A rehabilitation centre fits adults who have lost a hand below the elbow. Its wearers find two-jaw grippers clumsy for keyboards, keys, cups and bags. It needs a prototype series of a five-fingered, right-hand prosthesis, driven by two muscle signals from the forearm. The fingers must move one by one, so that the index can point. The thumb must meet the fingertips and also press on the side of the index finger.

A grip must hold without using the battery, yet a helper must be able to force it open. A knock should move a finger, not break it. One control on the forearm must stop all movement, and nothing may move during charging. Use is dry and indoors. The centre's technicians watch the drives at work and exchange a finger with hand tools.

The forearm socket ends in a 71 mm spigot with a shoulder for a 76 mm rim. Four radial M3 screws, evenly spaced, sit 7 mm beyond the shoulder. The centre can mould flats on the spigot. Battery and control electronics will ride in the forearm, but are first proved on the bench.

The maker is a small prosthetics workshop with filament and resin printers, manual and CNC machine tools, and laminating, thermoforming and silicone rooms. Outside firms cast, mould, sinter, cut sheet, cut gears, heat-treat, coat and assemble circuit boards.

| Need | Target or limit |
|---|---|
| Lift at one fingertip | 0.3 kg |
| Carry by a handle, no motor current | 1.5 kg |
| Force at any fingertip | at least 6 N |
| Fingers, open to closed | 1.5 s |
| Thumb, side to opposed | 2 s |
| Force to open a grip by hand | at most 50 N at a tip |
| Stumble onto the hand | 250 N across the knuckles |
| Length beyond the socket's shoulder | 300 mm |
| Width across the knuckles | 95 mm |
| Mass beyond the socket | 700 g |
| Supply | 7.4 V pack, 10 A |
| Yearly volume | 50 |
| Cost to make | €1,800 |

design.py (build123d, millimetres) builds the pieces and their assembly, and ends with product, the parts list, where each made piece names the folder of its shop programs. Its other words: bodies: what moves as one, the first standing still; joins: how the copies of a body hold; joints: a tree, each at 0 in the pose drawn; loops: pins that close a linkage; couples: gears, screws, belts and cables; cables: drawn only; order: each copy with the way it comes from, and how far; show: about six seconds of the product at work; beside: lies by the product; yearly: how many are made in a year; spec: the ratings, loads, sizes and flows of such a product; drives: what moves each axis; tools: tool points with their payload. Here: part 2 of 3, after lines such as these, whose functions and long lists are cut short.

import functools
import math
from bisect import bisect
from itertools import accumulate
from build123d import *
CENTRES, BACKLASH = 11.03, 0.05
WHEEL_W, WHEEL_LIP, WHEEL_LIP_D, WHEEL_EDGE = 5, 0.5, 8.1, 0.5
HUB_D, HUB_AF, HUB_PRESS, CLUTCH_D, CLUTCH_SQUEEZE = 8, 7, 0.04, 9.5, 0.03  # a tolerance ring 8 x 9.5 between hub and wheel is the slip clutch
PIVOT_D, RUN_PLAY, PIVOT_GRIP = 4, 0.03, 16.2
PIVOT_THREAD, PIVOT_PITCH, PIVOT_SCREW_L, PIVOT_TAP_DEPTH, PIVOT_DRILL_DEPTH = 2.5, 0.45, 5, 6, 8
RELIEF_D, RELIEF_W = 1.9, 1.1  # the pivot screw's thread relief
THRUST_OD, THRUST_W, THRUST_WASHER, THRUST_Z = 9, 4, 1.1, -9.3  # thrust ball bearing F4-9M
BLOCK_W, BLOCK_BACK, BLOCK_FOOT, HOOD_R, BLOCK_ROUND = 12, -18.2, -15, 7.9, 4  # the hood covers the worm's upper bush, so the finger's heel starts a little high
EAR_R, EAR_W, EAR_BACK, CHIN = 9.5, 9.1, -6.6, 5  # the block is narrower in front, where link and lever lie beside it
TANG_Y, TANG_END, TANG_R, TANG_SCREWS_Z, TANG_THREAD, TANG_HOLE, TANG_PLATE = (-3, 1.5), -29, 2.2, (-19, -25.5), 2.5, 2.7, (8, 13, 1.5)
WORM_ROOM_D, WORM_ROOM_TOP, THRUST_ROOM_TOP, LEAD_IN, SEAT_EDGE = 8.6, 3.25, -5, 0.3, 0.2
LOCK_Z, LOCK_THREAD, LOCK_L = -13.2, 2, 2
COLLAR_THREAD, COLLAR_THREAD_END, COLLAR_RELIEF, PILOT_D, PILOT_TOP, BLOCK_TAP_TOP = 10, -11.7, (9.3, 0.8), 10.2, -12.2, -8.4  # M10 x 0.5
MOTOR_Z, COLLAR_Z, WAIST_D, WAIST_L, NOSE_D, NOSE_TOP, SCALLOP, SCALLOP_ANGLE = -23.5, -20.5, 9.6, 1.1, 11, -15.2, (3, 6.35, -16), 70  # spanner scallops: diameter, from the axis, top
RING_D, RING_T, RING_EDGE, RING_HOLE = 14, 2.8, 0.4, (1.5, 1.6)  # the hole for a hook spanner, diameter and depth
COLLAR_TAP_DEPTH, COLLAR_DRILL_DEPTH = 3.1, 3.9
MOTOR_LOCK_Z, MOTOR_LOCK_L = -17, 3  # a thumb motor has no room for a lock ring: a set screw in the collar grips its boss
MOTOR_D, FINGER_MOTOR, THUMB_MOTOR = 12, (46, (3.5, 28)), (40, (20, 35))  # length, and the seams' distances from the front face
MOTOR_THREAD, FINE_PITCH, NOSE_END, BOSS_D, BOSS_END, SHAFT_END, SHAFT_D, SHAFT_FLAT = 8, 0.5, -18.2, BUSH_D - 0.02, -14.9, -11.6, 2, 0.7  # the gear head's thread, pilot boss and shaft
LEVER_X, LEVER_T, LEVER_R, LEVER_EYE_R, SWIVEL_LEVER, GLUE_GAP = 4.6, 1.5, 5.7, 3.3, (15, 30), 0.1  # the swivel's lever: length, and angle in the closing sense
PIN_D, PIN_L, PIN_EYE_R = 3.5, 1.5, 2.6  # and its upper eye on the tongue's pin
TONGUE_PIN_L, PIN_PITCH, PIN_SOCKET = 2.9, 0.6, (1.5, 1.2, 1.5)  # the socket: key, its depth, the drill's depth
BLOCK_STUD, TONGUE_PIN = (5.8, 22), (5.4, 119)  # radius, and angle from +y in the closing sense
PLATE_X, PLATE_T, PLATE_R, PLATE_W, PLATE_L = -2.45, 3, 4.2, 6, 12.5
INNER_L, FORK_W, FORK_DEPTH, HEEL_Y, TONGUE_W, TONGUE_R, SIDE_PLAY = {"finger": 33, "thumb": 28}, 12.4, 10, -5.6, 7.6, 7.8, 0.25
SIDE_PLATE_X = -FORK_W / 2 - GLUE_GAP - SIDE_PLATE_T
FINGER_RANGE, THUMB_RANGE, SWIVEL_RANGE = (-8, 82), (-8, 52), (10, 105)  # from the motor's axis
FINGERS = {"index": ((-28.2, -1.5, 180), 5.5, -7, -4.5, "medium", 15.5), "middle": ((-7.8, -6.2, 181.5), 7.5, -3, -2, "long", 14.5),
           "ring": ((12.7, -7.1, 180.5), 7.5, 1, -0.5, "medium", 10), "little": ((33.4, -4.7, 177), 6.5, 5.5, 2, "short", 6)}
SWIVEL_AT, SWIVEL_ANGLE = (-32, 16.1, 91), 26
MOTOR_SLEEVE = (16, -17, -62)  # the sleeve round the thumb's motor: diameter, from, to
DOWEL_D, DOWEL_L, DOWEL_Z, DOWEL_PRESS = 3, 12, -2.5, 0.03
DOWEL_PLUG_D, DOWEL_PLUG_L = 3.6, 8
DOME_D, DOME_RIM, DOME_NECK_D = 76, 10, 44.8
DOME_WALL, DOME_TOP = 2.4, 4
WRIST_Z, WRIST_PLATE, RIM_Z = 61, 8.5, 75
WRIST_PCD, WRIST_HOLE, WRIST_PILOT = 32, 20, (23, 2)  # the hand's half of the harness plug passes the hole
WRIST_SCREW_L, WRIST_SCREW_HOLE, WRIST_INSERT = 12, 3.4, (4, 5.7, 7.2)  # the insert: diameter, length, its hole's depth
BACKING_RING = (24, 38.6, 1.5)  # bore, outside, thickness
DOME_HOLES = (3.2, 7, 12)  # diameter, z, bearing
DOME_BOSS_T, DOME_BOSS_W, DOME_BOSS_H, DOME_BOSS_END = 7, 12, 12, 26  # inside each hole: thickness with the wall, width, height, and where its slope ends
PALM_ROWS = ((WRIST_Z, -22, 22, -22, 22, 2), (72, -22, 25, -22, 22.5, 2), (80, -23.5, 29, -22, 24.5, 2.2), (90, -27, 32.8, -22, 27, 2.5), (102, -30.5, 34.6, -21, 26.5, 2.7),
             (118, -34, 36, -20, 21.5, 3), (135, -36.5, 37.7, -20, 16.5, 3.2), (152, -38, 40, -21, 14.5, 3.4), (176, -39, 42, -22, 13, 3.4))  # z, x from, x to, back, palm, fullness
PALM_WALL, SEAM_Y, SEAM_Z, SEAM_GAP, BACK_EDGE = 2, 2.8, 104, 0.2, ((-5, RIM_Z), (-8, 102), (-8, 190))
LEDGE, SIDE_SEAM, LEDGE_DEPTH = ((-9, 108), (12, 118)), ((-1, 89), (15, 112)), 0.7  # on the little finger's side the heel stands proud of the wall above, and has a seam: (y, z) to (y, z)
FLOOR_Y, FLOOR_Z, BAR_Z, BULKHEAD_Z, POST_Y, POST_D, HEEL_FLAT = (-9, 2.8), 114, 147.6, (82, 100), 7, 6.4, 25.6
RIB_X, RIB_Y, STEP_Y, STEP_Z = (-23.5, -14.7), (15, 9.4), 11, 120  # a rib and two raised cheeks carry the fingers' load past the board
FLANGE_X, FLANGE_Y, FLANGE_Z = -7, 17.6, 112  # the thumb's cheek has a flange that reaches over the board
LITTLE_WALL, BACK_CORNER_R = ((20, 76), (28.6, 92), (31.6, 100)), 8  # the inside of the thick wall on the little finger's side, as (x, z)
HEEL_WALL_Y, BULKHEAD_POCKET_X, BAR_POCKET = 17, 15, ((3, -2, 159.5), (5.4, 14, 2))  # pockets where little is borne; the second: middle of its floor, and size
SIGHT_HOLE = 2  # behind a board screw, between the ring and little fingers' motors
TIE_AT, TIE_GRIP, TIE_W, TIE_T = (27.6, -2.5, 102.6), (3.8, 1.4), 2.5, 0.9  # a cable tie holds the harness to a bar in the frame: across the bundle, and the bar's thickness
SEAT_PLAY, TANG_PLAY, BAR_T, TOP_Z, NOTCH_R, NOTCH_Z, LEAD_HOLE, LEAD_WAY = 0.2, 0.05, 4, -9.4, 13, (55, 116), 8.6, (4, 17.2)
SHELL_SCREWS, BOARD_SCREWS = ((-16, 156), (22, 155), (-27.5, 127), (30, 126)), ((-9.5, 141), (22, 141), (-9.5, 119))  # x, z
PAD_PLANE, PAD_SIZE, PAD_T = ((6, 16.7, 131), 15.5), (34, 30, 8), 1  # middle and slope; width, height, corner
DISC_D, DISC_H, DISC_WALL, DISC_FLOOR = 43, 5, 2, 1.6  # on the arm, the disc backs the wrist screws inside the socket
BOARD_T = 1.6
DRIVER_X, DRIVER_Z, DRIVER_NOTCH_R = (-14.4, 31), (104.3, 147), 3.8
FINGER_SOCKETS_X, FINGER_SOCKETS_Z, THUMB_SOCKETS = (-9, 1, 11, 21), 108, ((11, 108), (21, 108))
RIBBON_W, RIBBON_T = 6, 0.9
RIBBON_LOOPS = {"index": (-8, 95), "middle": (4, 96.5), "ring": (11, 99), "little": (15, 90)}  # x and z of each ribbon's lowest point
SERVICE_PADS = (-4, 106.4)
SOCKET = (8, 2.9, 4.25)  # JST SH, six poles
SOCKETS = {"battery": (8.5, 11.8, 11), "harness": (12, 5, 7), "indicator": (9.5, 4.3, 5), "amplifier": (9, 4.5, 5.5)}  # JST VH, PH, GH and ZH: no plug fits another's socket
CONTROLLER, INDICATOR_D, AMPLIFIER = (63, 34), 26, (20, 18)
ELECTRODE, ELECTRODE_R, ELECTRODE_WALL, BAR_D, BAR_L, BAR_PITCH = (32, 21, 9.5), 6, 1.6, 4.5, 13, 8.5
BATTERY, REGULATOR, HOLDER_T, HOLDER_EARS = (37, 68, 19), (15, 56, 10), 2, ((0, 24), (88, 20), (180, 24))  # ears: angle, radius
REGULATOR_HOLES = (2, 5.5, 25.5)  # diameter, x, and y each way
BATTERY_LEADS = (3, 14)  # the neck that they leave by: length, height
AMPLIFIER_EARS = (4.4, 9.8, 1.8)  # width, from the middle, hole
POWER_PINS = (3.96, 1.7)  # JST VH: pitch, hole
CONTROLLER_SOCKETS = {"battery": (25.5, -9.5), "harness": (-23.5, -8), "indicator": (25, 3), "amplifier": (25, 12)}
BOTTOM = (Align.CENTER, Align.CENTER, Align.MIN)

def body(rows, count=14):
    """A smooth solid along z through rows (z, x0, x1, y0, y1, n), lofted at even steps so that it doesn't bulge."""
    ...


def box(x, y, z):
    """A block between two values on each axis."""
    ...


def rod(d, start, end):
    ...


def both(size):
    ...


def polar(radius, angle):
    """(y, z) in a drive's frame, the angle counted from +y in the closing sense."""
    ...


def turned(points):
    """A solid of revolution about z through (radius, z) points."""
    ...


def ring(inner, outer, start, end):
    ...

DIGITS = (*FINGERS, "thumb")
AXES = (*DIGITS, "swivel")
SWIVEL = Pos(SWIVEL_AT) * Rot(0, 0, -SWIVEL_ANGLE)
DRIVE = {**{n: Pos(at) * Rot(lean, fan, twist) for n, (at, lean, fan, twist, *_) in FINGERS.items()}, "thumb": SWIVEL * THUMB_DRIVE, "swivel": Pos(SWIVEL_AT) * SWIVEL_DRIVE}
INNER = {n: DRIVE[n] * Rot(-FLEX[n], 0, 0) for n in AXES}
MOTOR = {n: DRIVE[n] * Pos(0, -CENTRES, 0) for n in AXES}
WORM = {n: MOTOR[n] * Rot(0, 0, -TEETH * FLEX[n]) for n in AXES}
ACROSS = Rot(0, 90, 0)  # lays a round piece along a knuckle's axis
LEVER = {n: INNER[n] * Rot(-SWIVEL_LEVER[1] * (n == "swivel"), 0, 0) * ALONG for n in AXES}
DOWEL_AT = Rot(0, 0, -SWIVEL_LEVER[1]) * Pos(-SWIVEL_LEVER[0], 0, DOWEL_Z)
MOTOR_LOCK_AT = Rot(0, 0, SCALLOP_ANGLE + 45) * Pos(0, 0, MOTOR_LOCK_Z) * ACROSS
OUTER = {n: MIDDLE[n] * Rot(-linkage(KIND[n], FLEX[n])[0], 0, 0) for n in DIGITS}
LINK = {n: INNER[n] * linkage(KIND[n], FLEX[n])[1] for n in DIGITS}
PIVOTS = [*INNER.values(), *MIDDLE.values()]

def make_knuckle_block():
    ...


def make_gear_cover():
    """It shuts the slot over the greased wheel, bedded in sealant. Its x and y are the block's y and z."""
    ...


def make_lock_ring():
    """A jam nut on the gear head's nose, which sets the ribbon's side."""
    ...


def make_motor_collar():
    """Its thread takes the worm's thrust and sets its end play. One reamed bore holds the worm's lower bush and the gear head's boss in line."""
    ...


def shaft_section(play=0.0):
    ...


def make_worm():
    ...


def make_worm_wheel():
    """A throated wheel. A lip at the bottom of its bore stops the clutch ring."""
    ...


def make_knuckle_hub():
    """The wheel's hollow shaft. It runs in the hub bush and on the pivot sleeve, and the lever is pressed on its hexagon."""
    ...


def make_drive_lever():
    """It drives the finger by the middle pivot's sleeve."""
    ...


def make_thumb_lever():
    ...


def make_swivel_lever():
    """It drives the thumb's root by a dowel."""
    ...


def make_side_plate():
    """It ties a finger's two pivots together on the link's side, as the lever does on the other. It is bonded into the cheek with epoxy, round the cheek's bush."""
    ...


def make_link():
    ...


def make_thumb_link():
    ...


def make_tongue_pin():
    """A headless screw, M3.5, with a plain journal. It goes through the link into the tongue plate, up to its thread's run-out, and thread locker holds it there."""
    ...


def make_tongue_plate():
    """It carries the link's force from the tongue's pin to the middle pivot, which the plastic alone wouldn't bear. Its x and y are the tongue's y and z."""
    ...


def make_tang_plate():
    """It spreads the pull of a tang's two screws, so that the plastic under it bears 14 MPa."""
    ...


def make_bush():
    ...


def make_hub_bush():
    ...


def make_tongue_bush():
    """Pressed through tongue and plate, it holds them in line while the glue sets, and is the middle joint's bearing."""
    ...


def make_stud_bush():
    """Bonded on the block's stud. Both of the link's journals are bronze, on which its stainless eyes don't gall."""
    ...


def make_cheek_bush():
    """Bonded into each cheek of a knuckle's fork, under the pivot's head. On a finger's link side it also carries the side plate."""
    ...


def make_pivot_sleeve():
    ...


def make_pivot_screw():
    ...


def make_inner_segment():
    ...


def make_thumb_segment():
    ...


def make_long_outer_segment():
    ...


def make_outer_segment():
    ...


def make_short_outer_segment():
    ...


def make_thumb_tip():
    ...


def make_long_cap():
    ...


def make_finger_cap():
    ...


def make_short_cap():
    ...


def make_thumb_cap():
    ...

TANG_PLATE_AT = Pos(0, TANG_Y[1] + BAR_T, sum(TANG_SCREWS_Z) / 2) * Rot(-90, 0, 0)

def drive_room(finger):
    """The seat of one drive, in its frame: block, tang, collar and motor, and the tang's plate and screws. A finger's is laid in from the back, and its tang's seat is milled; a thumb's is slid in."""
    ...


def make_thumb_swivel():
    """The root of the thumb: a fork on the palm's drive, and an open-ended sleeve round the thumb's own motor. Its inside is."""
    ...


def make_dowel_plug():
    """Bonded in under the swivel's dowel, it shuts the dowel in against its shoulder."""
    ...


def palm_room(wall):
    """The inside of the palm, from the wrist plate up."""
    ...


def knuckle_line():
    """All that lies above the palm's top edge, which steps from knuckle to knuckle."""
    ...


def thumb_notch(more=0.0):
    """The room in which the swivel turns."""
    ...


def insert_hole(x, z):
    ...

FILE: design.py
def flange(more=0.0):
    top = NOTCH_Z[1] + PALM_WALL + more
    with BuildPart() as part:
        with BuildSketch(Plane.XZ.offset(more - FLANGE_Y)):
            Polygon((RIB_X[0], BULKHEAD_Z[1] - 1), (FLANGE_X + more, BULKHEAD_Z[1] - 1), (FLANGE_X + more, FLANGE_Z + more), (RIB_X[1] + more, top), (RIB_X[0], top), align=None)
        extrude(amount=20, dir=(0, 1, 0))
    return part.part


def cheeks(more=0.0):
    """Where the frame's walls rise past the seam, on each side of the board."""
    return [box((-60, RIB_X[1] + more), (-40, 40), (SEAM_Z - 1, NOTCH_Z[1] + PALM_WALL + more)), flange(more), box((0, 60), (-40, STEP_Y + more), (SEAM_Z - 1, STEP_Z + more))]


def side_relief():
    """The skin that the ledge and the seam take off the little finger's side."""
    with BuildPart() as skin:
        with BuildSketch(Plane.YZ.offset(20)):
            Polygon(*LEDGE, (LEDGE[1][0], 175), (LEDGE[0][0], 175), align=None)
            SlotCenterPoint((Vector(SIDE_SEAM[0]) + Vector(SIDE_SEAM[1])) / 2, SIDE_SEAM[1], 1.2)
        extrude(amount=40, dir=(1, 0, 0))
        add(palm_room(LEDGE_DEPTH), mode=Mode.SUBTRACT)
    return skin.part


def make_palm_frame():
    """With 250 N across the knuckles, as in breaking a fall, no section bears more than 15 MPa."""
    wide, (swivel_x, swivel_y, swivel_z) = (-60, 60), SWIVEL_AT
    motor_y, motor_end = swivel_y - CENTRES, COLLAR_Z - THUMB_MOTOR[0]
    with BuildPart() as hollow:  # but for the open back
        add(palm_room(PALM_WALL))
        add(box(wide, FLOOR_Y, (FLOOR_Z, BAR_Z + 1)), mode=Mode.SUBTRACT)
        add(box(wide, (-40, 40), (BAR_Z, 200)), mode=Mode.SUBTRACT)
        add(box(wide, (HEEL_FLAT - PALM_WALL, 40), (BULKHEAD_Z[0], SEAM_Z + 1)), mode=Mode.SUBTRACT)
        add(box(wide, (motor_y, 40), BULKHEAD_Z), mode=Mode.SUBTRACT)  # the seat of the swivel's drive
        add(rod(MOTOR_SLEEVE[0], (swivel_x - BLOCK_FOOT + 2 * SEAT_PLAY, motor_y, swivel_z), (60, motor_y, swivel_z)), mode=Mode.SUBTRACT)
        add([thumb_notch(PALM_WALL), flange(), box(wide, (HEEL_WALL_Y, 40), (WRIST_Z, BULKHEAD_Z[0] + 1))], mode=Mode.SUBTRACT)
        add(box((-60, RIB_X[1]), (-40, 40), (WRIST_Z, NOTCH_Z[1] + PALM_WALL)), mode=Mode.SUBTRACT)  # a pillar rises from the wrist plate on each side of the board
        with BuildSketch(Plane.XZ):
            Polygon((LITTLE_WALL[0][0], WRIST_Z), *LITTLE_WALL, (LITTLE_WALL[-1][0], FLOOR_Z + 1), (60, FLOOR_Z + 1), (60, WRIST_Z), align=None)
        extrude(amount=40, both=True, mode=Mode.SUBTRACT)
    with BuildPart() as shell_room:
        add(box(wide, (SEAM_Y, 40), (SEAM_Z, 200)))
        add(palm_room(PALM_WALL + SEAM_GAP) & box(wide, (0, 40), (BAR_Z, 200)), mode=Mode.SUBTRACT)
        add(cheeks(), mode=Mode.SUBTRACT)
    with BuildPart() as part:
        add(body(PALM_ROWS, 16))
        add(hollow.part, mode=Mode.SUBTRACT)
        add(shell_room.part, mode=Mode.SUBTRACT)
        with BuildSketch(Plane.YZ.offset(RIB_X[0])):
            Polygon((0, BULKHEAD_Z[1] - 1), (RIB_Y[0], BULKHEAD_Z[1] - 1), (RIB_Y[0], STEP_Z - 1), (RIB_Y[1], BAR_Z + 1), (0, BAR_Z + 1), align=None)
        extrude(amount=RIB_X[1] - RIB_X[0])
        bundle, bar = TIE_GRIP
        with Locations(TIE_AT):
            add(box((bundle / 2, 5.8), both(TIE_W + 3.5), both(bundle)))
            add(box((bundle / 2 + bar, bundle / 2 + bar + TIE_T + 0.4), both(TIE_W + 0.5), both(bundle + 2 * TIE_T + 0.8)), mode=Mode.SUBTRACT)
        with BuildSketch(Plane.YZ) as open_back:
            Polygon((-40, RIM_Z), *BACK_EDGE, (-40, BACK_EDGE[-1][1]), align=None)
            fillet(open_back.vertices().sort_by_distance(BACK_EDGE[0])[0], BACK_CORNER_R)
        extrude(amount=60, both=True, mode=Mode.SUBTRACT)
        add(knuckle_line(), mode=Mode.SUBTRACT)
        add([thumb_notch(), side_relief(), box(wide, (HEEL_FLAT, 40), (0, 200))], mode=Mode.SUBTRACT)
        for x, z in (*SHELL_SCREWS, *BOARD_SCREWS):
            if z < BAR_Z:
                add(rod(POST_D, (x, FLOOR_Y[1] - 1, z), (x, POST_Y, z)))
            else:
                add(rod(POST_D + 0.6, (x, POST_Y, z), (x, 30, z)), mode=Mode.SUBTRACT)
            add(insert_hole(x, z), mode=Mode.SUBTRACT)
        with BuildSketch(Plane(BAR_POCKET[0], x_dir=(1, 0, 0), z_dir=(0, 1, 0))):
            RectangleRounded(*BAR_POCKET[1])
        extrude(amount=20, mode=Mode.SUBTRACT)
        add(rod(LEAD_HOLE, *((BULKHEAD_POCKET_X, LEAD_WAY[1], z + PALM_WALL) for z in BULKHEAD_Z)), mode=Mode.SUBTRACT)
        x, z = BOARD_SCREWS[1]
        add(rod(SIGHT_HOLE, (x, FLOOR_Y[0], z), (x, POST_Y, z)), mode=Mode.SUBTRACT)
        for n in FINGERS:
            add(DRIVE[n] * drive_room(True), mode=Mode.SUBTRACT)
        add(DRIVE["swivel"] * drive_room(False), mode=Mode.SUBTRACT)
        # The thumb motors' leads leave their rear faces. Each plug goes ahead of its motor down the bore, and into the palm by a hole or window
        add([rod(LEAD_HOLE, (-26, 13, 73), (-10, 5, 73)), rod(LEAD_HOLE, (*LEAD_WAY, RIM_Z - 3), (*LEAD_WAY, BULKHEAD_Z[1] + 1))], mode=Mode.SUBTRACT)
        add([MOTOR["swivel"] * box((2, 10), both(LEAD_HOLE), (motor_end - 1, motor_end + 5)), MOTOR["swivel"] * box((-2, 10), both(4), (motor_end - 3, motor_end))], mode=Mode.SUBTRACT)
        with Locations(Plane((0, 0, WRIST_Z), z_dir=(0, 0, -1))):
            CounterBoreHole(WRIST_HOLE / 2, WRIST_PILOT[0] / 2 + SEAT_PLAY, WRIST_PILOT[1] + SEAT_PLAY, WRIST_PLATE + 1)
            with PolarLocations(WRIST_PCD / 2, 4, 45):
                Hole(WRIST_INSERT[0] / 2, WRIST_INSERT[2])
    return part.part


PAD = Pos(PAD_PLANE[0]) * Rot(PAD_PLANE[1] - 90, 0, 0)


def make_palm_shell():
    with BuildPart() as hollow:
        add(palm_room(PALM_WALL))
        add(PAD * box(both(90), both(PAD_SIZE[1] + 4), (-PALM_WALL, 10)), mode=Mode.SUBTRACT)
        add([rod(POST_D, (x, POST_Y, z), (x, 30, z)) for x, z in SHELL_SCREWS], mode=Mode.SUBTRACT)
    with BuildPart() as part:
        add(body(PALM_ROWS, 16))
        add(box((-60, 60), (SEAM_Y + SEAM_GAP, 40), (SEAM_Z + SEAM_GAP, 200)), mode=Mode.INTERSECT)
        add(hollow.part, mode=Mode.SUBTRACT)
        add(knuckle_line(), mode=Mode.SUBTRACT)
        add(cheeks(SEAM_GAP), mode=Mode.SUBTRACT)
        with BuildSketch(Plane(PAD)):
            RectangleRounded(PAD_SIZE[0] + 0.4, PAD_SIZE[1] + 0.4, PAD_SIZE[2] + 0.2)
        extrude(amount=10, mode=Mode.SUBTRACT)
        for x, z in SHELL_SCREWS:
            add([rod(2.3, (x, 0, z), (x, 30, z)), rod(4.3, (x, POST_Y + 2, z), (x, 30, z))], mode=Mode.SUBTRACT)
        add(box((SERVICE_PADS[0] - 3, SERVICE_PADS[0] + 3), (15, 30), (SEAM_Z, SERVICE_PADS[1] + 1.2)), mode=Mode.SUBTRACT)  # the service ribbon leaves here
    return part.part


def make_palm_pad():
    with BuildPart() as part:
        with BuildSketch():
            RectangleRounded(*PAD_SIZE)
        extrude(amount=PAD_T)
    return part.part


def dome_boss():
    """It thickens the wall round a screw that holds the dome on the socket. The socket's end has a flat for it, and a shoulder for the rim."""
    face, root = DOME_D / 2 - DOME_BOSS_T, DOME_D / 2 - DOME_WALL + 0.4
    with BuildPart() as part:
        with BuildSketch(Plane.XZ):
            Polygon((face, 0), (root, 0), (root, DOME_BOSS_END), (face, DOME_BOSS_H), align=None)
        extrude(amount=DOME_BOSS_W / 2, both=True)
    return part.part


def make_dome():
    outside, inside, pilot, top = DOME_D / 2, DOME_D / 2 - DOME_WALL, WRIST_PILOT[0] / 2, WRIST_Z + WRIST_PILOT[1]
    neck, ceiling = (DOME_NECK_D / 2, WRIST_Z), (DOME_NECK_D / 2 - 0.3, WRIST_Z - DOME_TOP)
    with BuildPart() as part:
        with BuildSketch(Plane.XZ):
            with BuildLine():
                Polyline((outside, DOME_RIM), (outside, 0), (inside, 0), (inside, DOME_RIM))
                TangentArc((outside, DOME_RIM), neck, tangent=(0, 1))
                TangentArc((inside, DOME_RIM), ceiling, tangent=(0, 1))
                Polyline(neck, (pilot, WRIST_Z), (pilot, top - 0.5), (pilot - 0.5, top), (WRIST_HOLE / 2, top), (WRIST_HOLE / 2, ceiling[1]), ceiling)
            make_face()
        revolve(axis=Axis.Z)
        with Locations((0, 0, WRIST_Z)), PolarLocations(WRIST_PCD / 2, 4, 45):
            Hole(WRIST_SCREW_HOLE / 2, DOME_TOP + 0.5)
        d, z, bearing = DOME_HOLES  # screws hold the dome on the socket here
        boss = dome_boss()
        with PolarLocations(0, 4, -bearing):
            add(boss)
        add([Rot(0, 0, 90 * k - bearing) * rod(d, (0, -30, z), (0, -45, z)) for k in range(4)], mode=Mode.SUBTRACT)
    return part.part


def make_wrist_disc():
    with BuildPart() as part:
        Cylinder(DISC_D / 2, DISC_H, align=BOTTOM)
        chamfer(part.edges().filter_by(GeomType.CIRCLE), 0.4)
        with Locations((0, 0, DISC_H)):
            CounterBoreHole(WRIST_HOLE / 2, DISC_D / 2 - DISC_WALL, DISC_H - DISC_FLOOR)
            with PolarLocations(WRIST_PCD / 2, 4, 45):
                Hole(WRIST_SCREW_HOLE / 2)
    return part.part


def make_backing_ring():
    """It spreads the wrist screws' pull: at 0.4 N m the plastic under it bears 15 MPa. On the arm it lies in the wrist disc, and the screws still have 4.9 of thread."""
    bore, outside, thickness = BACKING_RING
    with BuildPart() as part:
        with BuildSketch():
            Circle(outside / 2)
            Circle(bore / 2, mode=Mode.SUBTRACT)
            with PolarLocations(WRIST_PCD / 2, 4, 45):
                Circle(WRIST_SCREW_HOLE / 2, mode=Mode.SUBTRACT)
        extrude(amount=thickness)
    return part.part


def gearmotor(length, seams, face):
    """face: where its front face stands in the drive. A threaded nose and a pilot boss reach from there into the collar."""
    with BuildPart() as part:
        Cylinder(MOTOR_D / 2, length, align=(Align.CENTER, Align.CENTER, Align.MAX))
        chamfer(part.edges().filter_by(GeomType.CIRCLE), 0.3)
        add([turned([(MOTOR_D / 2 - 0.3, -seam), (MOTOR_D / 2 + 0.1, -seam - 0.45), (MOTOR_D / 2 + 0.1, -seam + 0.45)]) for seam in seams], mode=Mode.SUBTRACT)
        Cylinder(MOTOR_THREAD / 2, NOSE_END - face, align=BOTTOM)
        Cylinder(BOSS_D / 2, BOSS_END - face, align=BOTTOM)
        add(rod(SHAFT_D + 0.04, (0, 0, NOSE_END - face), (0, 0, BOSS_END - face)), mode=Mode.SUBTRACT)
    return part.part


# ---- Boards and what lies on the bench
DRIVER = Plane((0, POST_Y + BOARD_T, 0), x_dir=(1, 0, 0), z_dir=(0, -1, 0)).location  # the board's x and y are the palm's x and z


def make_driver_board():
    with BuildPart() as part:
        with BuildSketch():
            with Locations((sum(DRIVER_X) / 2, sum(DRIVER_Z) / 2)):
                RectangleRounded(DRIVER_X[1] - DRIVER_X[0], DRIVER_Z[1] - DRIVER_Z[0], 1.5)
            with Locations(SHELL_SCREWS[-1]):
                Circle(DRIVER_NOTCH_R, mode=Mode.SUBTRACT)
            with Locations(*BOARD_SCREWS):
                Circle(1.1, mode=Mode.SUBTRACT)
        extrude(amount=BOARD_T)
    return part.part


def make_controller_board():
    with BuildPart() as part:
        with BuildSketch():
            RectangleRounded(*CONTROLLER, 1)
            with Locations(CONTROLLER_SOCKETS["battery"]), GridLocations(0, POWER_PINS[0], 1, 3):
                Circle(POWER_PINS[1] / 2, mode=Mode.SUBTRACT)
        extrude(amount=BOARD_T)
    return part.part


def make_indicator_board():
    with BuildPart() as part:
        Cylinder(INDICATOR_D / 2, BOARD_T, align=BOTTOM)
    return part.part


def make_amplifier_board():
    with BuildPart() as part:
        with BuildSketch() as outline:
            RectangleRounded(*AMPLIFIER, 1)
            SlotCenterToCenter(2 * AMPLIFIER_EARS[1], AMPLIFIER_EARS[0], rotation=90)
            fillet([v for v in outline.vertices() if abs(v.X) < 3 and math.isclose(abs(v.Y), AMPLIFIER[1] / 2)], 0.6)
            with GridLocations(0, 2 * AMPLIFIER_EARS[1], 1, 2):
                Circle(AMPLIFIER_EARS[2] / 2, mode=Mode.SUBTRACT)
        extrude(amount=BOARD_T)
    return part.part


def make_indicator_holder():
    with BuildPart() as part:
        with BuildSketch():
            for angle, radius in HOLDER_EARS:
                with Locations(Rot(0, 0, angle)):
                    Polygon((0, -11), (radius, -3), (radius, 3), (0, 11), align=None)
                    with Locations((radius, 0)):
                        Circle(3.05)
                        Circle(1.2, mode=Mode.SUBTRACT)
        extrude(amount=HOLDER_T)
        Cylinder(INDICATOR_D / 2 + 1.8, HOLDER_T + 1.4, align=BOTTOM)
        with Locations((0, 0, HOLDER_T)):
            Cylinder(INDICATOR_D / 2 + SEAT_PLAY, BOARD_T, align=BOTTOM, mode=Mode.SUBTRACT)
    return part.part


BAR_AXIS_Z, CASE_WALL, CASE_CEILING, LID_T, LEAD_Z = ELECTRODE[2] - 0.9, ELECTRODE_WALL + 0.6, 5.2, 1.2, 3
BAR_THREAD, BAR_TAP_DEPTH, BAR_DRILL, WAVE_WASHER_T, TAG_T, TAG_L = 2, 2.8, (1.6, 3.5), 0.5, 0.3, 6  # an M2 screw holds each bar and its solder tag


def capsule(d, length):
    with BuildPart() as part:
        with BuildSketch(Plane.XZ):
            SlotOverall(length, d, rotation=90)
            split(bisect_by=Plane.YZ)
        revolve(axis=Axis.Z)
    return part.part


def make_electrode_bar():
    with BuildPart() as part:
        add(capsule(BAR_D, BAR_L))
        add([rod(d, (0, -BAR_D / 2, 0), (0, depth - BAR_D / 2, 0)) for d, depth in ((BAR_THREAD, BAR_TAP_DEPTH), BAR_DRILL)], mode=Mode.SUBTRACT)
    return part.part


BARS = [Pos(k * BAR_PITCH, 0, BAR_AXIS_Z) * Rot(90, 0, 0) for k in (-1, 0, 1)]
TERMINALS = [Pos(k * BAR_PITCH, 0, CASE_CEILING) * Rot(180, 0, 0) for k in (-1, 0, 1)]


def make_electrode_case():
    length, width, height = ELECTRODE
    with BuildPart() as part:
        with BuildSketch():
            RectangleRounded(length, width, ELECTRODE_R)
        extrude(amount=height)
        chamfer(part.faces().sort_by(Axis.Z)[-1].edges(), 1)
        for wall, depth in ((CASE_WALL, CASE_CEILING), (ELECTRODE_WALL - 0.4, LID_T)):
            with BuildSketch():
                RectangleRounded(length - 2 * wall, width - 2 * wall, ELECTRODE_R - wall)
            extrude(amount=depth, mode=Mode.SUBTRACT)
        with BuildSketch(Plane.XY.offset(BAR_AXIS_Z)):
            with GridLocations(BAR_PITCH, 0, 3, 1):
                SlotOverall(BAR_L + 0.3, BAR_D + 0.3, rotation=90)
        extrude(amount=height, mode=Mode.SUBTRACT)
        add([Pos(0, 0, 0.15) * seat * capsule(BAR_D + 0.3, BAR_L + 0.3) for seat in BARS], mode=Mode.SUBTRACT)  # each bar is bedded in epoxy in its cradle
        with Locations((0, 0, height)), GridLocations(BAR_PITCH, 0, 3, 1):
            Hole(BAR_THREAD / 2 + 0.15)
        add(rod(2, (-length, 0, LEAD_Z), (0, 0, LEAD_Z)), mode=Mode.SUBTRACT)
    return part.part


def make_electrode_lid():
    wall = ELECTRODE_WALL - 0.4 + GLUE_GAP
    with BuildPart() as part:
        with BuildSketch():
            RectangleRounded(ELECTRODE[0] - 2 * wall, ELECTRODE[1] - 2 * wall, ELECTRODE_R - wall)
        extrude(amount=LID_T)
    return part.part


# ---- Bought parts
def gearmotor_shaft():
    with BuildPart() as part:
        add(rod(SHAFT_D, (0, 0, NOSE_END + 0.05), (0, 0, BOSS_END)))
        extrude(Pos(0, 0, BOSS_END) * shaft_section(), SHAFT_END - BOSS_END)
    return part.part


def dowel():
    return turned([(0, 0), (DOWEL_D / 2 - LEAD_IN, 0), (DOWEL_D / 2, LEAD_IN), (DOWEL_D / 2, DOWEL_L - LEAD_IN), (DOWEL_D / 2 - LEAD_IN, DOWEL_L), (0, DOWEL_L)])


def solder_tag():
    with BuildPart() as part:
        with BuildSketch():
            Circle(2.25)
            SlotCenterPoint((0, TAG_L / 2), (0, TAG_L - 1.2), 2.4)
            Circle(1.1, mode=Mode.SUBTRACT)
        extrude(amount=TAG_T)
    return part.part


def screw(d, length, head, key):
    """head: (radius, z) points of its side and crown; key: across the socket's flats."""
    top = max(head[-1][1], 0)
    with BuildPart() as part:
        add(turned([(0, -length), (0.38 * d, -length), (d / 2, 0.12 * d - length), (d / 2, 0), *head, (0, top)]))
        with BuildSketch(Plane.XY.offset(top)):
            RegularPolygon(key / 2, 6, major_radius=False)
        extrude(amount=-0.45 * d, mode=Mode.SUBTRACT)
    return part.part


def cap_screw(length):
    return screw(2, length, [(1.9, 0), (1.9, 1.8), (1.7, 2)], 1.5)


def potting():
    """Epoxy fills an electrode's case up to the lid, so that sweat reaches no screw, tag or solder."""
    with BuildPart() as part:
        with BuildSketch(Plane.XY.offset(LID_T)):
            RectangleRounded(ELECTRODE[0] - 2 * CASE_WALL, ELECTRODE[1] - 2 * CASE_WALL, ELECTRODE_R - CASE_WALL)
        extrude(amount=CASE_CEILING - LID_T)
        with Locations(*TERMINALS):
            add([rod(5, (0, 0, 0), (0, 0, WAVE_WASHER_T)), Pos(0, 0, WAVE_WASHER_T) * solder_tag(), rod(3.8, (0, 0, 0), (0, 0, WAVE_WASHER_T + TAG_T + 2))], mode=Mode.SUBTRACT)
    return part.part


def plain_socket(width, depth, height):
    """A wire-to-board socket with its plug in it."""
    with BuildPart() as part:
        Box(width, depth, height - 0.6, align=BOTTOM)
        Box(width - 1, depth - 0.8, height, align=BOTTOM)
    return part.part

def battery():
    with BuildPart() as part:
        with BuildSketch(Plane.XZ):
            with Locations((0, BATTERY[2] / 2)):
                SlotOverall(BATTERY[0], BATTERY[2])
        extrude(amount=BATTERY[1] / 2, both=True)
        fillet([e for face in part.faces().filter_by(Axis.Y) for e in face.edges()], 2)
        with BuildSketch(Plane.XZ.offset(BATTERY[1] / 2)):  # the sleeve leaves the end plate bare
            with Locations((0, BATTERY[2] / 2)):
                SlotOverall(25, 9)
        extrude(amount=-0.4, mode=Mode.SUBTRACT)
        with BuildSketch(Plane.XZ.offset(-BATTERY[1] / 2)):  # and is drawn in round the leads
            with Locations((0, BATTERY_LEADS[1])):
                SlotOverall(10, 5)
        extrude(amount=-BATTERY_LEADS[0])
    return part.part


def regulator():
    """It lies on its coil and capacitors."""
    width, length, parts = REGULATOR
    with BuildPart() as part:
        add(box(both(width), both(length), (parts, parts + BOARD_T)))
        add(box(both(12), (-13, -1), (0, parts)))
        add([rod(8, (0, y, 0), (0, y, parts)) for y in (-19, 6)])
        d, x, y = REGULATOR_HOLES
        with Locations((x, y), (x, -y)):
            Hole(d / 2)
    return part.part


def harness_plug():
    """Six poles at 2.5 mm, plug and receptacle mated; the wires run along x."""
    with BuildPart() as part:
        add([box((-8.5, -1), both(15), both(5)), box((-1, 8.5), both(16.5), both(6.5)), box((-1, 0.5), both(17.5), both(7.5)), box((3, 6), both(21), both(2)), box((-6, 5), both(4), (-4.5, -2.5))])
    return part.part


def ribbon_way(n):
    """A finger motor's ribbon: down, round in a slack loop, and over the swivel's motor into its socket."""
    start, socket_x = (MOTOR[n] * Pos(0, -3.4, MOTOR_Z - FINGER_MOTOR[0])).position, FINGER_SOCKETS_X[DIGITS.index(n)]
    (low_x, low_z), back, down = RIBBON_LOOPS[n], -5.2 if n == "little" else -3.6, Plane(MOTOR[n]).z_dir * -1
    r = (back - start.Y) / 2
    points = [start, ((start.X + 2 * low_x) / 3, start.Y, low_z + r), (low_x, start.Y + r, low_z), ((2 * low_x + socket_x) / 3, back, low_z + r),
              (socket_x, -3.2, FINGER_SOCKETS_Z - 3.6), (socket_x, 0.4, FINGER_SOCKETS_Z), (socket_x, POST_Y - SOCKET[2], FINGER_SOCKETS_Z)]
    slant = (low_x - start.X) / (start.Z - low_z)
    return Edge.make_spline([Vector(p) for p in points], [down, (slant, 0, -1), (slant / 2, 1, 0), (0, 0.1, 1), (0, 0, 1), (0, 1, 0), (0, 1, 0)])


def ribbon(n):
    path, sections = ribbon_way(n), []
    for k in range(29):
        here, along = path @ (k / 28), path % (k / 28)
        across = Plane(MOTOR[n]).x_dir if k == 0 else Vector(1, 0, 0)
        sections.append(Plane(here, x_dir=across, z_dir=along - across * along.dot(across)) * Wire.make_rect(RIBBON_W - 1, RIBBON_T))
    return Solid.make_loft(sections)


def cable_tie():
    bundle, bar = TIE_GRIP
    with BuildPart() as part:
        with BuildSketch(Plane.XZ):
            with Locations((bar / 2, 0)):
                RectangleRounded(bundle + bar + 2 * TIE_T, bundle + 2 * TIE_T, TIE_T)
                Rectangle(bundle + bar, bundle, mode=Mode.SUBTRACT)
        extrude(amount=TIE_W / 2, both=True)
    return part.part


def service_plug():
    with BuildPart() as part:
        with BuildSketch():  # it tapers toward its ribbon
            Polygon((-17, -2.5), (-9, -4), (17, -4), (17, 4), (-9, 4), (-17, 2.5), align=None)
        extrude(amount=6)
        chamfer(part.faces().sort_by(Axis.Z)[-1].edges(), 0.8)
        add([box((-8, 10), both(5), (6, 7)), box((17, 22), both(5), (0.5, 3.5))])
        add(box((12, 17), both(3), (5, 6)), mode=Mode.SUBTRACT)
    return part.part


CONTROLLER_AT, REGULATOR_AT, BATTERY_AT = Pos(102, 151, 0) * Rot(0, 0, 36), Pos(108, 112, 0) * Rot(0, 0, 20), Pos(147, 91, 0) * Rot(0, 0, 24)
INDICATOR_AT, SERVICE_AT = Pos(82, 184, 0) * Rot(0, 0, 45), Pos(89, 238, 0) * Rot(0, 0, 7)
AMPLIFIERS_AT = [Pos(181, 299, 0) * Rot(0, 0, 25), Pos(-60, -46, 0) * Rot(0, 0, 55)]
ELECTRODES_AT = [Pos(202, 83, 0) * Rot(0, 0, -2), Pos(236, 91, 0) * Rot(0, 0, 228)]
DISC_AT = Pos(39.8, 4.2, 36) * Rot(0, 0, 19) * Rot(0, 90, 0)
PLUG_AT = Pos(56.5, 12.5, 33.5) * Rot(0, 0, 28) * Rot(30, 0, 0)
SLEEVE_D, SLEEVE_L, SLEEVE_AT, RED_SLEEVE_AT = 5, 6, Plane((33.4, -2.4, 49.4), z_dir=(2, 2, -3)).location, Plane((89, 75, 13), z_dir=(4, 9, -1)).location
RIBBON_SOCKETS = [*(DRIVER * Pos(x, FINGER_SOCKETS_Z, BOARD_T) for x in FINGER_SOCKETS_X), *(DRIVER * Pos(x, z, 0) * Rot(0, 180, 0) for x, z in THUMB_SOCKETS)]
SOCKET_AT = {name: CONTROLLER_AT * Pos(x, y, BOARD_T) for name, (x, y) in CONTROLLER_SOCKETS.items()}
FROM_PALM = Rot(-90, 0, 0)  # a screw that is put in from the palm's side
WRIST_SCREWS = [Rot(0, 0, 45 + 90 * k) * Pos(WRIST_PCD / 2, 0, WRIST_Z) * Rot(180, 0, 0) for k in range(4)]

if __name__ == "__main__":
    block, cover, collar, worm, wheel, hub = make_knuckle_block(), make_gear_cover(), make_motor_collar(), make_worm(), make_worm_wheel(), make_knuckle_hub()
    side_plate = make_side_plate()
    drive_lever, link, small_bush, hub_bush, tongue_bush, tang_plate = make_drive_lever(), make_link(), make_bush(), make_hub_bush(), make_tongue_bush(), make_tang_plate()
    sleeve, pivot_screw, inner, outer, finger_cap = make_pivot_sleeve(), make_pivot_screw(), make_inner_segment(), make_outer_segment(), make_finger_cap()
    lock_ring, tongue_plate, stud_bush, cheek_bush, tongue_pin = make_lock_ring(), make_tongue_plate(), make_stud_bush(), make_cheek_bush(), make_tongue_pin()
    finger_motor, thumb_motor, shaft = gearmotor(*FINGER_MOTOR, MOTOR_Z), gearmotor(*THUMB_MOTOR, COLLAR_Z), gearmotor_shaft()
    shaft_washer, housing_washer = ring(PIVOT_D, THRUST_OD, THRUST_W - THRUST_WASHER, THRUST_W), ring(PIVOT_D + 0.2, THRUST_OD, 0, THRUST_W - THRUST_WASHER)
    clutch_ring = ring(HUB_D - RUN_PLAY - CLUTCH_SQUEEZE, CLUTCH_D + CLUTCH_SQUEEZE, WHEEL_LIP - WHEEL_W / 2, WHEEL_W / 2)  # drawn without its waves
    small_insert, large_insert, wave_washer, tag, shrink_sleeve = ring(2, 3, -3, 0), ring(3, WRIST_INSERT[0], -WRIST_INSERT[1], 0), ring(2.2, 5, 0, WAVE_WASHER_T), solder_tag(), ring(SLEEVE_D - 1, SLEEVE_D, 0, SLEEVE_L)
    lock_screw, motor_screw = screw(LOCK_THREAD, LOCK_L, [(0.8, 0)], 0.9), screw(LOCK_THREAD, MOTOR_LOCK_L, [(0.8, 0)], 0.9)
    tang_screw = screw(TANG_THREAD, 10, [(2.35, 0), (2.35, 0.25), (1.9, 0.9), (1, 1.4)], 1.5)
    wrist_screw = screw(3, WRIST_SCREW_L, [(2.85, 0), (2.85, 0.25), (2.3, 1.05), (1.25, 1.65)], 2)
    shell_screw, short_screw, resin = cap_screw(5), cap_screw(4), potting()
    ribbon_socket, amplifier, case, lid, bar = plain_socket(*SOCKET), make_amplifier_board(), make_electrode_case(), make_electrode_lid(), make_electrode_bar()
    bush_places = [Pos(-EAR_W / 2, 0, 0) * ACROSS, Pos(0, -CENTRES, WORM_ROOM_TOP), Pos(0, -CENTRES, THRUST_Z) * Rot(180, 0, 0)]
    terminals = [place * seat for place in ELECTRODES_AT for seat in TERMINALS]
    assembly = Compound(children=[
        Pos() * make_palm_frame(),  # Palm frame-1
        Pos() * make_palm_shell(),  # Palm shell-1
        PAD * make_palm_pad(),  # Palm pad-1
        Pos() * make_dome(),  # Dome-1
        SWIVEL * make_thumb_swivel(),  # Thumb swivel-1
        *[DRIVE[n] * block for n in AXES],  # Knuckle block
        *[DRIVE[n] * Plane.YZ.location * cover for n in AXES],  # Gear cover
        *[DRIVE[n] * place * small_bush for n in AXES for place in bush_places],  # Bush
        *[DRIVE[n] * Pos(EAR_W / 2, 0, 0) * Rot(0, -90, 0) * hub_bush for n in AXES],  # Hub bush
        *[MOTOR[n] * collar for n in AXES],  # Motor collar
        *[MOTOR[n] * Pos(0, 0, COLLAR_Z - RING_T) * lock_ring for n in FINGERS],  # Lock ring
        *[MOTOR[n] * Pos(0, 0, MOTOR_Z) * finger_motor for n in FINGERS],  # Finger gearmotor
        *[WORM[n] * shaft for n in FINGERS],  # Finger motor shaft
        *[MOTOR[n] * Pos(0, 0, COLLAR_Z) * thumb_motor for n in AXES[4:]],  # Thumb gearmotor
        *[WORM[n] * shaft for n in AXES[4:]],  # Thumb motor shaft
        *[WORM[n] * worm for n in AXES],  # Worm
        *[MOTOR[n] * Pos(0, 0, THRUST_Z) * shaft_washer for n in AXES],  # Bearing shaft washer
        *[MOTOR[n] * Pos(0, 0, THRUST_Z) * housing_washer for n in AXES],  # Bearing housing washer
        *[MOTOR[n] * Pos(0, (RUN_PLAY - PILOT_D) / 2 - LOCK_L, LOCK_Z) * Rot(90, 0, 0) * lock_screw for n in AXES],  # Lock screw
        *[MOTOR[n] * MOTOR_LOCK_AT * Pos(0, 0, BOSS_D / 2 + MOTOR_LOCK_L) * motor_screw for n in AXES[4:]],  # Motor set screw
        *[DRIVE[n] * TANG_PLATE_AT * tang_plate for n in AXES],  # Tang plate
        *[DRIVE[n] * Pos(0, TANG_Y[1] + BAR_T + TANG_PLATE[2], z) * FROM_PALM * tang_screw for n in AXES for z in TANG_SCREWS_Z],  # Tang screw
        *[INNER[n] * Plane.YZ.location * wheel for n in AXES],  # Worm wheel
        *[INNER[n] * ACROSS * clutch_ring for n in AXES],  # Clutch ring
        *[LEVER[n] * hub for n in AXES],  # Knuckle hub
        *[LEVER[n] * Pos(0, 0, LEVER_X) * drive_lever for n in FINGERS],  # Drive lever
        LEVER["thumb"] * Pos(0, 0, LEVER_X) * make_thumb_lever(),  # Thumb lever-1
        LEVER["swivel"] * Pos(0, 0, LEVER_X) * make_swivel_lever(),  # Swivel lever-1
        SWIVEL * DOWEL_AT * dowel(),  # Swivel dowel-1
        SWIVEL * DOWEL_AT * Pos(0, 0, -DOWEL_PLUG_L) * make_dowel_plug(),  # Dowel plug-1
        *[INNER[n] * Pos(side * PIVOT_GRIP / 2, 0, 0) * Rot(0, -90 * side, 0) * cheek_bush for n in AXES for side in (-1, 1)],  # Cheek bush
        *[place * Pos(-PIVOT_GRIP / 2, 0, 0) * Rot(0, -90, 0) * sleeve for place in PIVOTS],  # Pivot sleeve
        *[place * Pos(PIVOT_GRIP / 2, 0, 0) * ACROSS * Rot(0, 0, 55) * pivot_screw for place in PIVOTS],  # Pivot screw
        *[INNER[n] * inner for n in FINGERS],  # Inner segment
        *[LEVER[n] * Pos(0, 0, SIDE_PLATE_X) * side_plate for n in FINGERS],  # Side plate
        INNER["thumb"] * make_thumb_segment(),  # Thumb segment-1
        *[OUTER[n] * outer for n in ("index", "ring")],  # Outer segment
        OUTER["middle"] * make_long_outer_segment(),  # Long outer segment-1
        OUTER["little"] * make_short_outer_segment(),  # Short outer segment-1
        OUTER["thumb"] * make_thumb_tip(),  # Thumb tip-1
        *[OUTER[n] * finger_cap for n in ("index", "ring")],  # Finger cap
        OUTER["middle"] * make_long_cap(),  # Long cap-1
        OUTER["little"] * make_short_cap(),  # Short cap-1
        OUTER["thumb"] * make_thumb_cap(),  # Thumb cap-1
        *[LINK[n] * link for n in FINGERS],  # Link
        LINK["thumb"] * make_thumb_link(),  # Thumb link-1
        *[DRIVE[n] * Pos(-EAR_W / 2, *polar(*BLOCK_STUD)) * Rot(0, -90, 0) * stud_bush for n in DIGITS],  # Stud bush
        *[OUTER[n] * Plane.YZ.offset(PLATE_X).location * tongue_plate for n in DIGITS],  # Tongue plate
        *[OUTER[n] * Pos(TONGUE_W / 2, 0, 0) * Rot(0, -90, 0) * tongue_bush for n in DIGITS],  # Tongue bush
        *[OUTER[n] * Pos(PLATE_X, *polar(*TONGUE_PIN)) * Rot(0, -90, 0) * tongue_pin for n in DIGITS],  # Tongue pin
        DRIVER * make_driver_board(),  # Driver board-1
        *[place * ribbon_socket for place in RIBBON_SOCKETS],  # Ribbon socket
        *[Pos(x, POST_Y, z) * FROM_PALM * small_insert for x, z in (*SHELL_SCREWS, *BOARD_SCREWS)],  # Small insert
        *[Pos(x, POST_Y + 2, z) * FROM_PALM * shell_screw for x, z in SHELL_SCREWS],  # Shell screw
        *[Pos(x, POST_Y + BOARD_T, z) * FROM_PALM * short_screw for x, z in BOARD_SCREWS],  # Board screw
        *[place * large_insert for place in WRIST_SCREWS],  # Wrist insert
        Pos(0, 0, WRIST_Z - DOME_TOP - BACKING_RING[2]) * make_backing_ring(),  # Backing ring-1
        *[place * Pos(0, 0, DOME_TOP + BACKING_RING[2]) * wrist_screw for place in WRIST_SCREWS],  # Wrist screw
        Pos() * ribbon("index"),  # Index ribbon-1
        Pos() * ribbon("middle"),  # Middle ribbon-1
        Pos() * ribbon("ring"),  # Ring ribbon-1
        Pos() * ribbon("little"),  # Little ribbon-1
        Pos(TIE_AT) * cable_tie(),  # Cable tie-1
        SLEEVE_AT * shrink_sleeve,  # Shrink sleeve-1
        RED_SLEEVE_AT * shrink_sleeve,  # Red shrink sleeve-1
        DISC_AT * make_wrist_disc(),  # Wrist disc-1
        PLUG_AT * harness_plug(),  # Harness plug-1
        CONTROLLER_AT * make_controller_board(),  # Controller board-1
        SOCKET_AT["battery"] * plain_socket(*SOCKETS["battery"]),  # Power socket-1
        SOCKET_AT["harness"] * plain_socket(*SOCKETS["harness"]),  # Signal socket-1
        SOCKET_AT["indicator"] * plain_socket(*SOCKETS["indicator"]),  # Indicator socket-1
        SOCKET_AT["amplifier"] * plain_socket(*SOCKETS["amplifier"]),  # Amplifier socket-1
        REGULATOR_AT * regulator(),  # Regulator-1
        BATTERY_AT * battery(),  # Battery-1
        INDICATOR_AT * make_indicator_holder(),  # Indicator holder-1
        INDICATOR_AT * Pos(0, 0, HOLDER_T) * make_indicator_board(),  # Indicator board-1
        *[place * amplifier for place in AMPLIFIERS_AT],  # Amplifier board
        *[place * case for place in ELECTRODES_AT],  # Electrode case
        *[place * lid for place in ELECTRODES_AT],  # Electrode lid
        *[place * seat * bar for place in ELECTRODES_AT for seat in BARS],  # Electrode bar
        *[place * wave_washer for place in terminals],  # Terminal washer
        *[place * Pos(0, 0, WAVE_WASHER_T) * tag for place in terminals],  # Solder tag
        *[place * Pos(0, 0, WAVE_WASHER_T + TAG_T) * short_screw for place in terminals],  # Terminal screw
        *[place * resin for place in ELECTRODES_AT],  # Potting
        SERVICE_AT * service_plug(),  # Service plug-1
    ])


# ---- The product
def at(place, *point):
    return [round(v, 4) for v in (place * Pos(*point)).position]


def way(place, *direction):
    return [round(v, 6) for v in (place * Pos(*direction)).position - place.position]


def made(name, material, finish, **more):
    return {name: {"folder": name.lower().replace(" ", "_"), "material": material, "finish": finish, **more}}


def thread(male, d, pitch, start, end, axis=(0, 0)):
    return [{"male": male, "d": d, "pitch": pitch, "from": [*axis, start], "to": [*axis, end]}]


BLACK, RUBBER, BRIGHT, STAINLESS = "#24262a plastic", "#34373c rubber", "stainless steel", "stainless steel 303"
FINGER_UNIT = "coreless gear motor 12 mm, 9 V 0.75 A, 12500 rpm, planetary 35:1, with encoder"
THUMB_UNIT = "coreless gear motor 12 mm, 9 V 0.5 A, 15000 rpm, planetary 64:1, with encoder"
THRUST_UNIT = "thrust ball bearing F4-9M, 4 x 9 x 4"
PRINTED = ("Palm frame", "Palm shell", "Dome", "Thumb swivel", "Inner segment", "Thumb segment", "Outer segment", "Long outer segment", "Short outer segment", "Thumb tip",
           "Gear cover", "Dowel plug", "Wrist disc", "Indicator holder", "Electrode case", "Electrode lid")
pieces = {
    **{name: made(name, "PETG", BLACK)[name] for name in PRINTED},
    **{name: made(name, "silicone", RUBBER)[name] for name in ("Finger cap", "Long cap", "Short cap", "Thumb cap")},
    **{name: made(name, "phosphor bronze", "bronze")[name] for name in ("Worm wheel", "Bush", "Hub bush", "Tongue bush", "Stud bush")},
    **{name: made(name, "stainless steel 304", BRIGHT)[name] for name in ("Drive lever", "Thumb lever", "Swivel lever", "Tang plate")},
    **made("Palm pad", "rubber NBR", RUBBER), **made("Cheek bush", "aluminium 6061-T6", "aluminium"), **made("Backing ring", "aluminium 5052-H32", "aluminium"),
    **made("Knuckle block", "aluminium 7075-T6", "#1d1e21 paint", threads=thread(False, COLLAR_THREAD, FINE_PITCH, PILOT_TOP, BLOCK_TAP_TOP, (0, -CENTRES))),
    **made("Motor collar", "free-cutting steel 11SMnPb30", "blackened steel",
           threads=thread(False, MOTOR_THREAD, FINE_PITCH, COLLAR_Z, COLLAR_Z + COLLAR_TAP_DEPTH) + thread(True, COLLAR_THREAD, FINE_PITCH, COLLAR_THREAD_END, THRUST_Z)),
    **made("Lock ring", "aluminium 6061-T6", "aluminium", threads=thread(False, MOTOR_THREAD, FINE_PITCH, 0, RING_T)),
    **made("Worm", "case-hardening steel 16MnCr5", "steel"), **made("Knuckle hub", "alloy steel 42CrMo4", "steel"),
    **made("Tongue plate", "stainless steel 304", BRIGHT, threads=thread(False, PIN_D, PIN_PITCH, 0, PLATE_T, polar(*TONGUE_PIN))),
    **made("Tongue pin", "phosphor bronze", "bronze", threads=thread(True, PIN_D, PIN_PITCH, 0, -TONGUE_PIN_L)),
    **made("Link", "stainless spring steel 301", BRIGHT), **made("Thumb link", "stainless spring steel 301", BRIGHT), **made("Side plate", "stainless spring steel 301", BRIGHT),
    **made("Electrode bar", "stainless steel 316", BRIGHT),
    **made("Pivot sleeve", STAINLESS, BRIGHT, threads=thread(False, PIVOT_THREAD, PIVOT_PITCH, -PIVOT_GRIP, PIVOT_TAP_DEPTH - PIVOT_GRIP)),
    **made("Pivot screw", STAINLESS, BRIGHT, threads=thread(True, PIVOT_THREAD, PIVOT_PITCH, -RELIEF_W, -PIVOT_SCREW_L)),
    **made("Driver board", "FR4", "green plastic"), **made("Controller board", "FR4", "#1c3f8f plastic"),
    **made("Indicator board", "FR4", "#1c3f8f plastic"), **made("Amplifier board", "FR4", "#1c3f8f plastic"),
    "Finger gearmotor": {"bought": FINGER_UNIT, "material": "steel", "finish": "nickel", "grams": 23, "threads": thread(True, MOTOR_THREAD, FINE_PITCH, 0, NOSE_END - MOTOR_Z)},
    "Finger motor shaft": {"bought": FINGER_UNIT, "material": "steel", "finish": "steel", "grams": 0.2},
    "Thumb gearmotor": {"bought": THUMB_UNIT, "material": "steel", "finish": "nickel", "grams": 20, "threads": thread(True, MOTOR_THREAD, FINE_PITCH, 0, NOSE_END - COLLAR_Z)},
    "Thumb motor shaft": {"bought": THUMB_UNIT, "material": "steel", "finish": "steel", "grams": 0.2},
    "Bearing shaft washer": {"bought": THRUST_UNIT, "material": "bearing steel 100Cr6", "finish": "steel", "grams": 0.4},
    "Bearing housing washer": {"bought": THRUST_UNIT, "material": "bearing steel 100Cr6", "finish": "steel", "grams": 0.8},  # with its balls and cage
    "Clutch ring": {"bought": "tolerance ring 8 x 9.5 x 4.5, torque limiter, slips at 2 N m", "material": "spring steel", "finish": "steel", "grams": 0.25},
    "Lock screw": {"bought": "ISO4026 M2x2"}, "Tang screw": {"bought": "ISO7380 M2.5x10"}, "Wrist screw": {"bought": "ISO7380 M3x12"},
    "Motor set screw": {"bought": "ISO4026 M2x3"},
    "Potting": {"bought": "potting compound, two-part epoxy for skin contact", "material": "epoxy resin", "finish": "black plastic", "grams": 1.9},
    "Shell screw": {"bought": "ISO4762 M2x5"}, "Board screw": {"bought": "ISO4762 M2x4"}, "Terminal screw": {"bought": "ISO4762 M2x4"}, "Terminal washer": {"bought": "DIN137 M2"},
    "Solder tag": {"bought": "solder tag M2, tinned", "material": "brass C260", "finish": "tin", "grams": 0.05},
    "Swivel dowel": {"bought": "ISO2338 3x12"}, "Small insert": {"bought": "INSERT M2x3"}, "Wrist insert": {"bought": "INSERT M3x5.7"},
    "Ribbon socket": {"bought": "JST SH connector, 6 poles, 1 A, with its plug", "material": "PA6", "finish": "white plastic", "grams": 0.2},
    "Power socket": {"bought": "JST VH connector, 3 poles, 10 A, with its plug", "material": "PA6", "finish": "white plastic", "grams": 1},
    "Signal socket": {"bought": "JST PH connector, 4 poles, with its plug", "material": "PA6", "finish": "white plastic", "grams": 0.7},
    "Indicator socket": {"bought": "JST GH connector, 5 poles, 1 A, with its plug", "material": "PA6", "finish": "white plastic", "grams": 0.3},
    "Amplifier socket": {"bought": "JST ZH connector, 4 poles, with its plug", "material": "PA6", "finish": "white plastic", "grams": 0.3},
    "Harness plug": {"bought": "Molex Nano-Fit plug and receptacle, 6 poles, 6 A", "material": "PA6", "finish": "black plastic", "grams": 3},
    **{f"{n.capitalize()} ribbon": {"bought": f"ribbon cable, 28 AWG, 1 mm pitch, cut for the {n} finger", "material": "PVC", "finish": "#dcdcda plastic", "grams": 0.3, "flexible": True} for n in FINGERS},
    "Cable tie": {"bought": "cable tie 2.5 mm", "material": "PA6", "finish": "black plastic", "grams": 0.1, "flexible": True},  # drawn without its head
    "Shrink sleeve": {"bought": "heat-shrink sleeve 6 mm", "material": "PVC", "finish": "#2280e6 plastic", "grams": 0.06},
    "Red shrink sleeve": {"bought": "heat-shrink sleeve 6 mm, red", "material": "PVC", "finish": "#c8322a plastic", "grams": 0.06},
    "Service plug": {"bought": "programming plug, 4 poles", "material": "PA6", "finish": "black plastic", "grams": 2},
    "Regulator": {"bought": "step-up regulator module 7.4 V to 9 V 5 A", "material": "FR4", "finish": "#17774a plastic", "grams": 12},
    "Battery": {"bought": "lithium battery pack, two 18650 cells, 7.4 V 2.6 Ah 10 A, with protection and thermistor", "material": "PVC", "finish": "#2280e6 plastic", "grams": 96},
}

OUTER_COPY = {"index": "Outer segment-1", "middle": "Long outer segment-1", "ring": "Outer segment-2", "little": "Short outer segment-1", "thumb": "Thumb tip-1"}
CAP_COPY = {"index": "Finger cap-1", "middle": "Long cap-1", "ring": "Finger cap-2", "little": "Short cap-1", "thumb": "Thumb cap-1"}
BENCH_SOCKETS = ("Power socket-1", "Signal socket-1", "Indicator socket-1", "Amplifier socket-1")
ELECTRODE_PARTS = ("Electrode bar", "Terminal washer", "Solder tag", "Terminal screw")
SIZE = {**{n: f[4] for n, f in FINGERS.items()}, "thumb": "thumb"}
RANGE = {**{n: FINGER_RANGE for n in FINGERS}, "thumb": THUMB_RANGE, "swivel": SWIVEL_RANGE}
JOINT = {**{n: f"{n} knuckle" for n in DIGITS}, "swivel": "thumb rotation"}
# N m rated and peak, degrees a second. Fingers: 5.2 mN m x 35 x 0.7 x 25 x 0.33; thumb: 2.9 mN m x 64 x 0.65 x 25 x 0.33
# That is 7 to 15 N at a fingertip, and 139 N on the teeth: 137 MPa at their roots, and 440 MPa along their lines of contact (310 at the rated torque).
# A push from outside turns the hub in its clutch ring at 2 N m, before the teeth yield. The link then carries 344 N at most, which bends its stud by 57 MPa and its pin by 130.
# The finger folds, or opens until its heel lands on the hood and its lugs on the back stop, which bears 23 MPa with 50 N on the tip. The controller finds its place again on these stops.
RATING = {n: (0.5, 1.05, 86) if n in FINGERS else (0.5, 1, 56) for n in AXES}


def put(*copies, place=Pos(), side=(0, 0, 1), travel=30):
    return {"put": list(copies), "from": way(place, *side), "travel": travel}


def first(*copies):
    return {"put": list(copies)}


def group(name, *steps):
    return {"group": name, "steps": list(steps)}


def numbered(name, count, start=1):
    return [f"{name}-{k}" for k in range(start, start + count)]


# The gear heads' noses, the tongue pins, and the lock, motor set, tang, pivot and wrist screws go in with medium thread locker.
# Worms, bearings, bushes and pins are greased.
# Each collar is screwed in until its worm has 0.02 of end play, and locked. A pivot sleeve floats in its holes, and is listed with the fork that its heads lie in
bodies, joins, joints, loops, couples, drives, order = {"palm": ["Palm frame-1"]}, [], [], [], [], [], []
PALM_SIDE, LEFT, RIGHT, BELOW = (0, 1, 0), (-1, 0, 0), (1, 0, 0), (0, 0, -1)


def bolted(k, n):
    return [put(f"Tang plate-{k}", place=DRIVE[n], side=PALM_SIDE, travel=14), put(*numbered("Tang screw", 2, 2 * k - 1), place=DRIVE[n], side=PALM_SIDE, travel=16)]
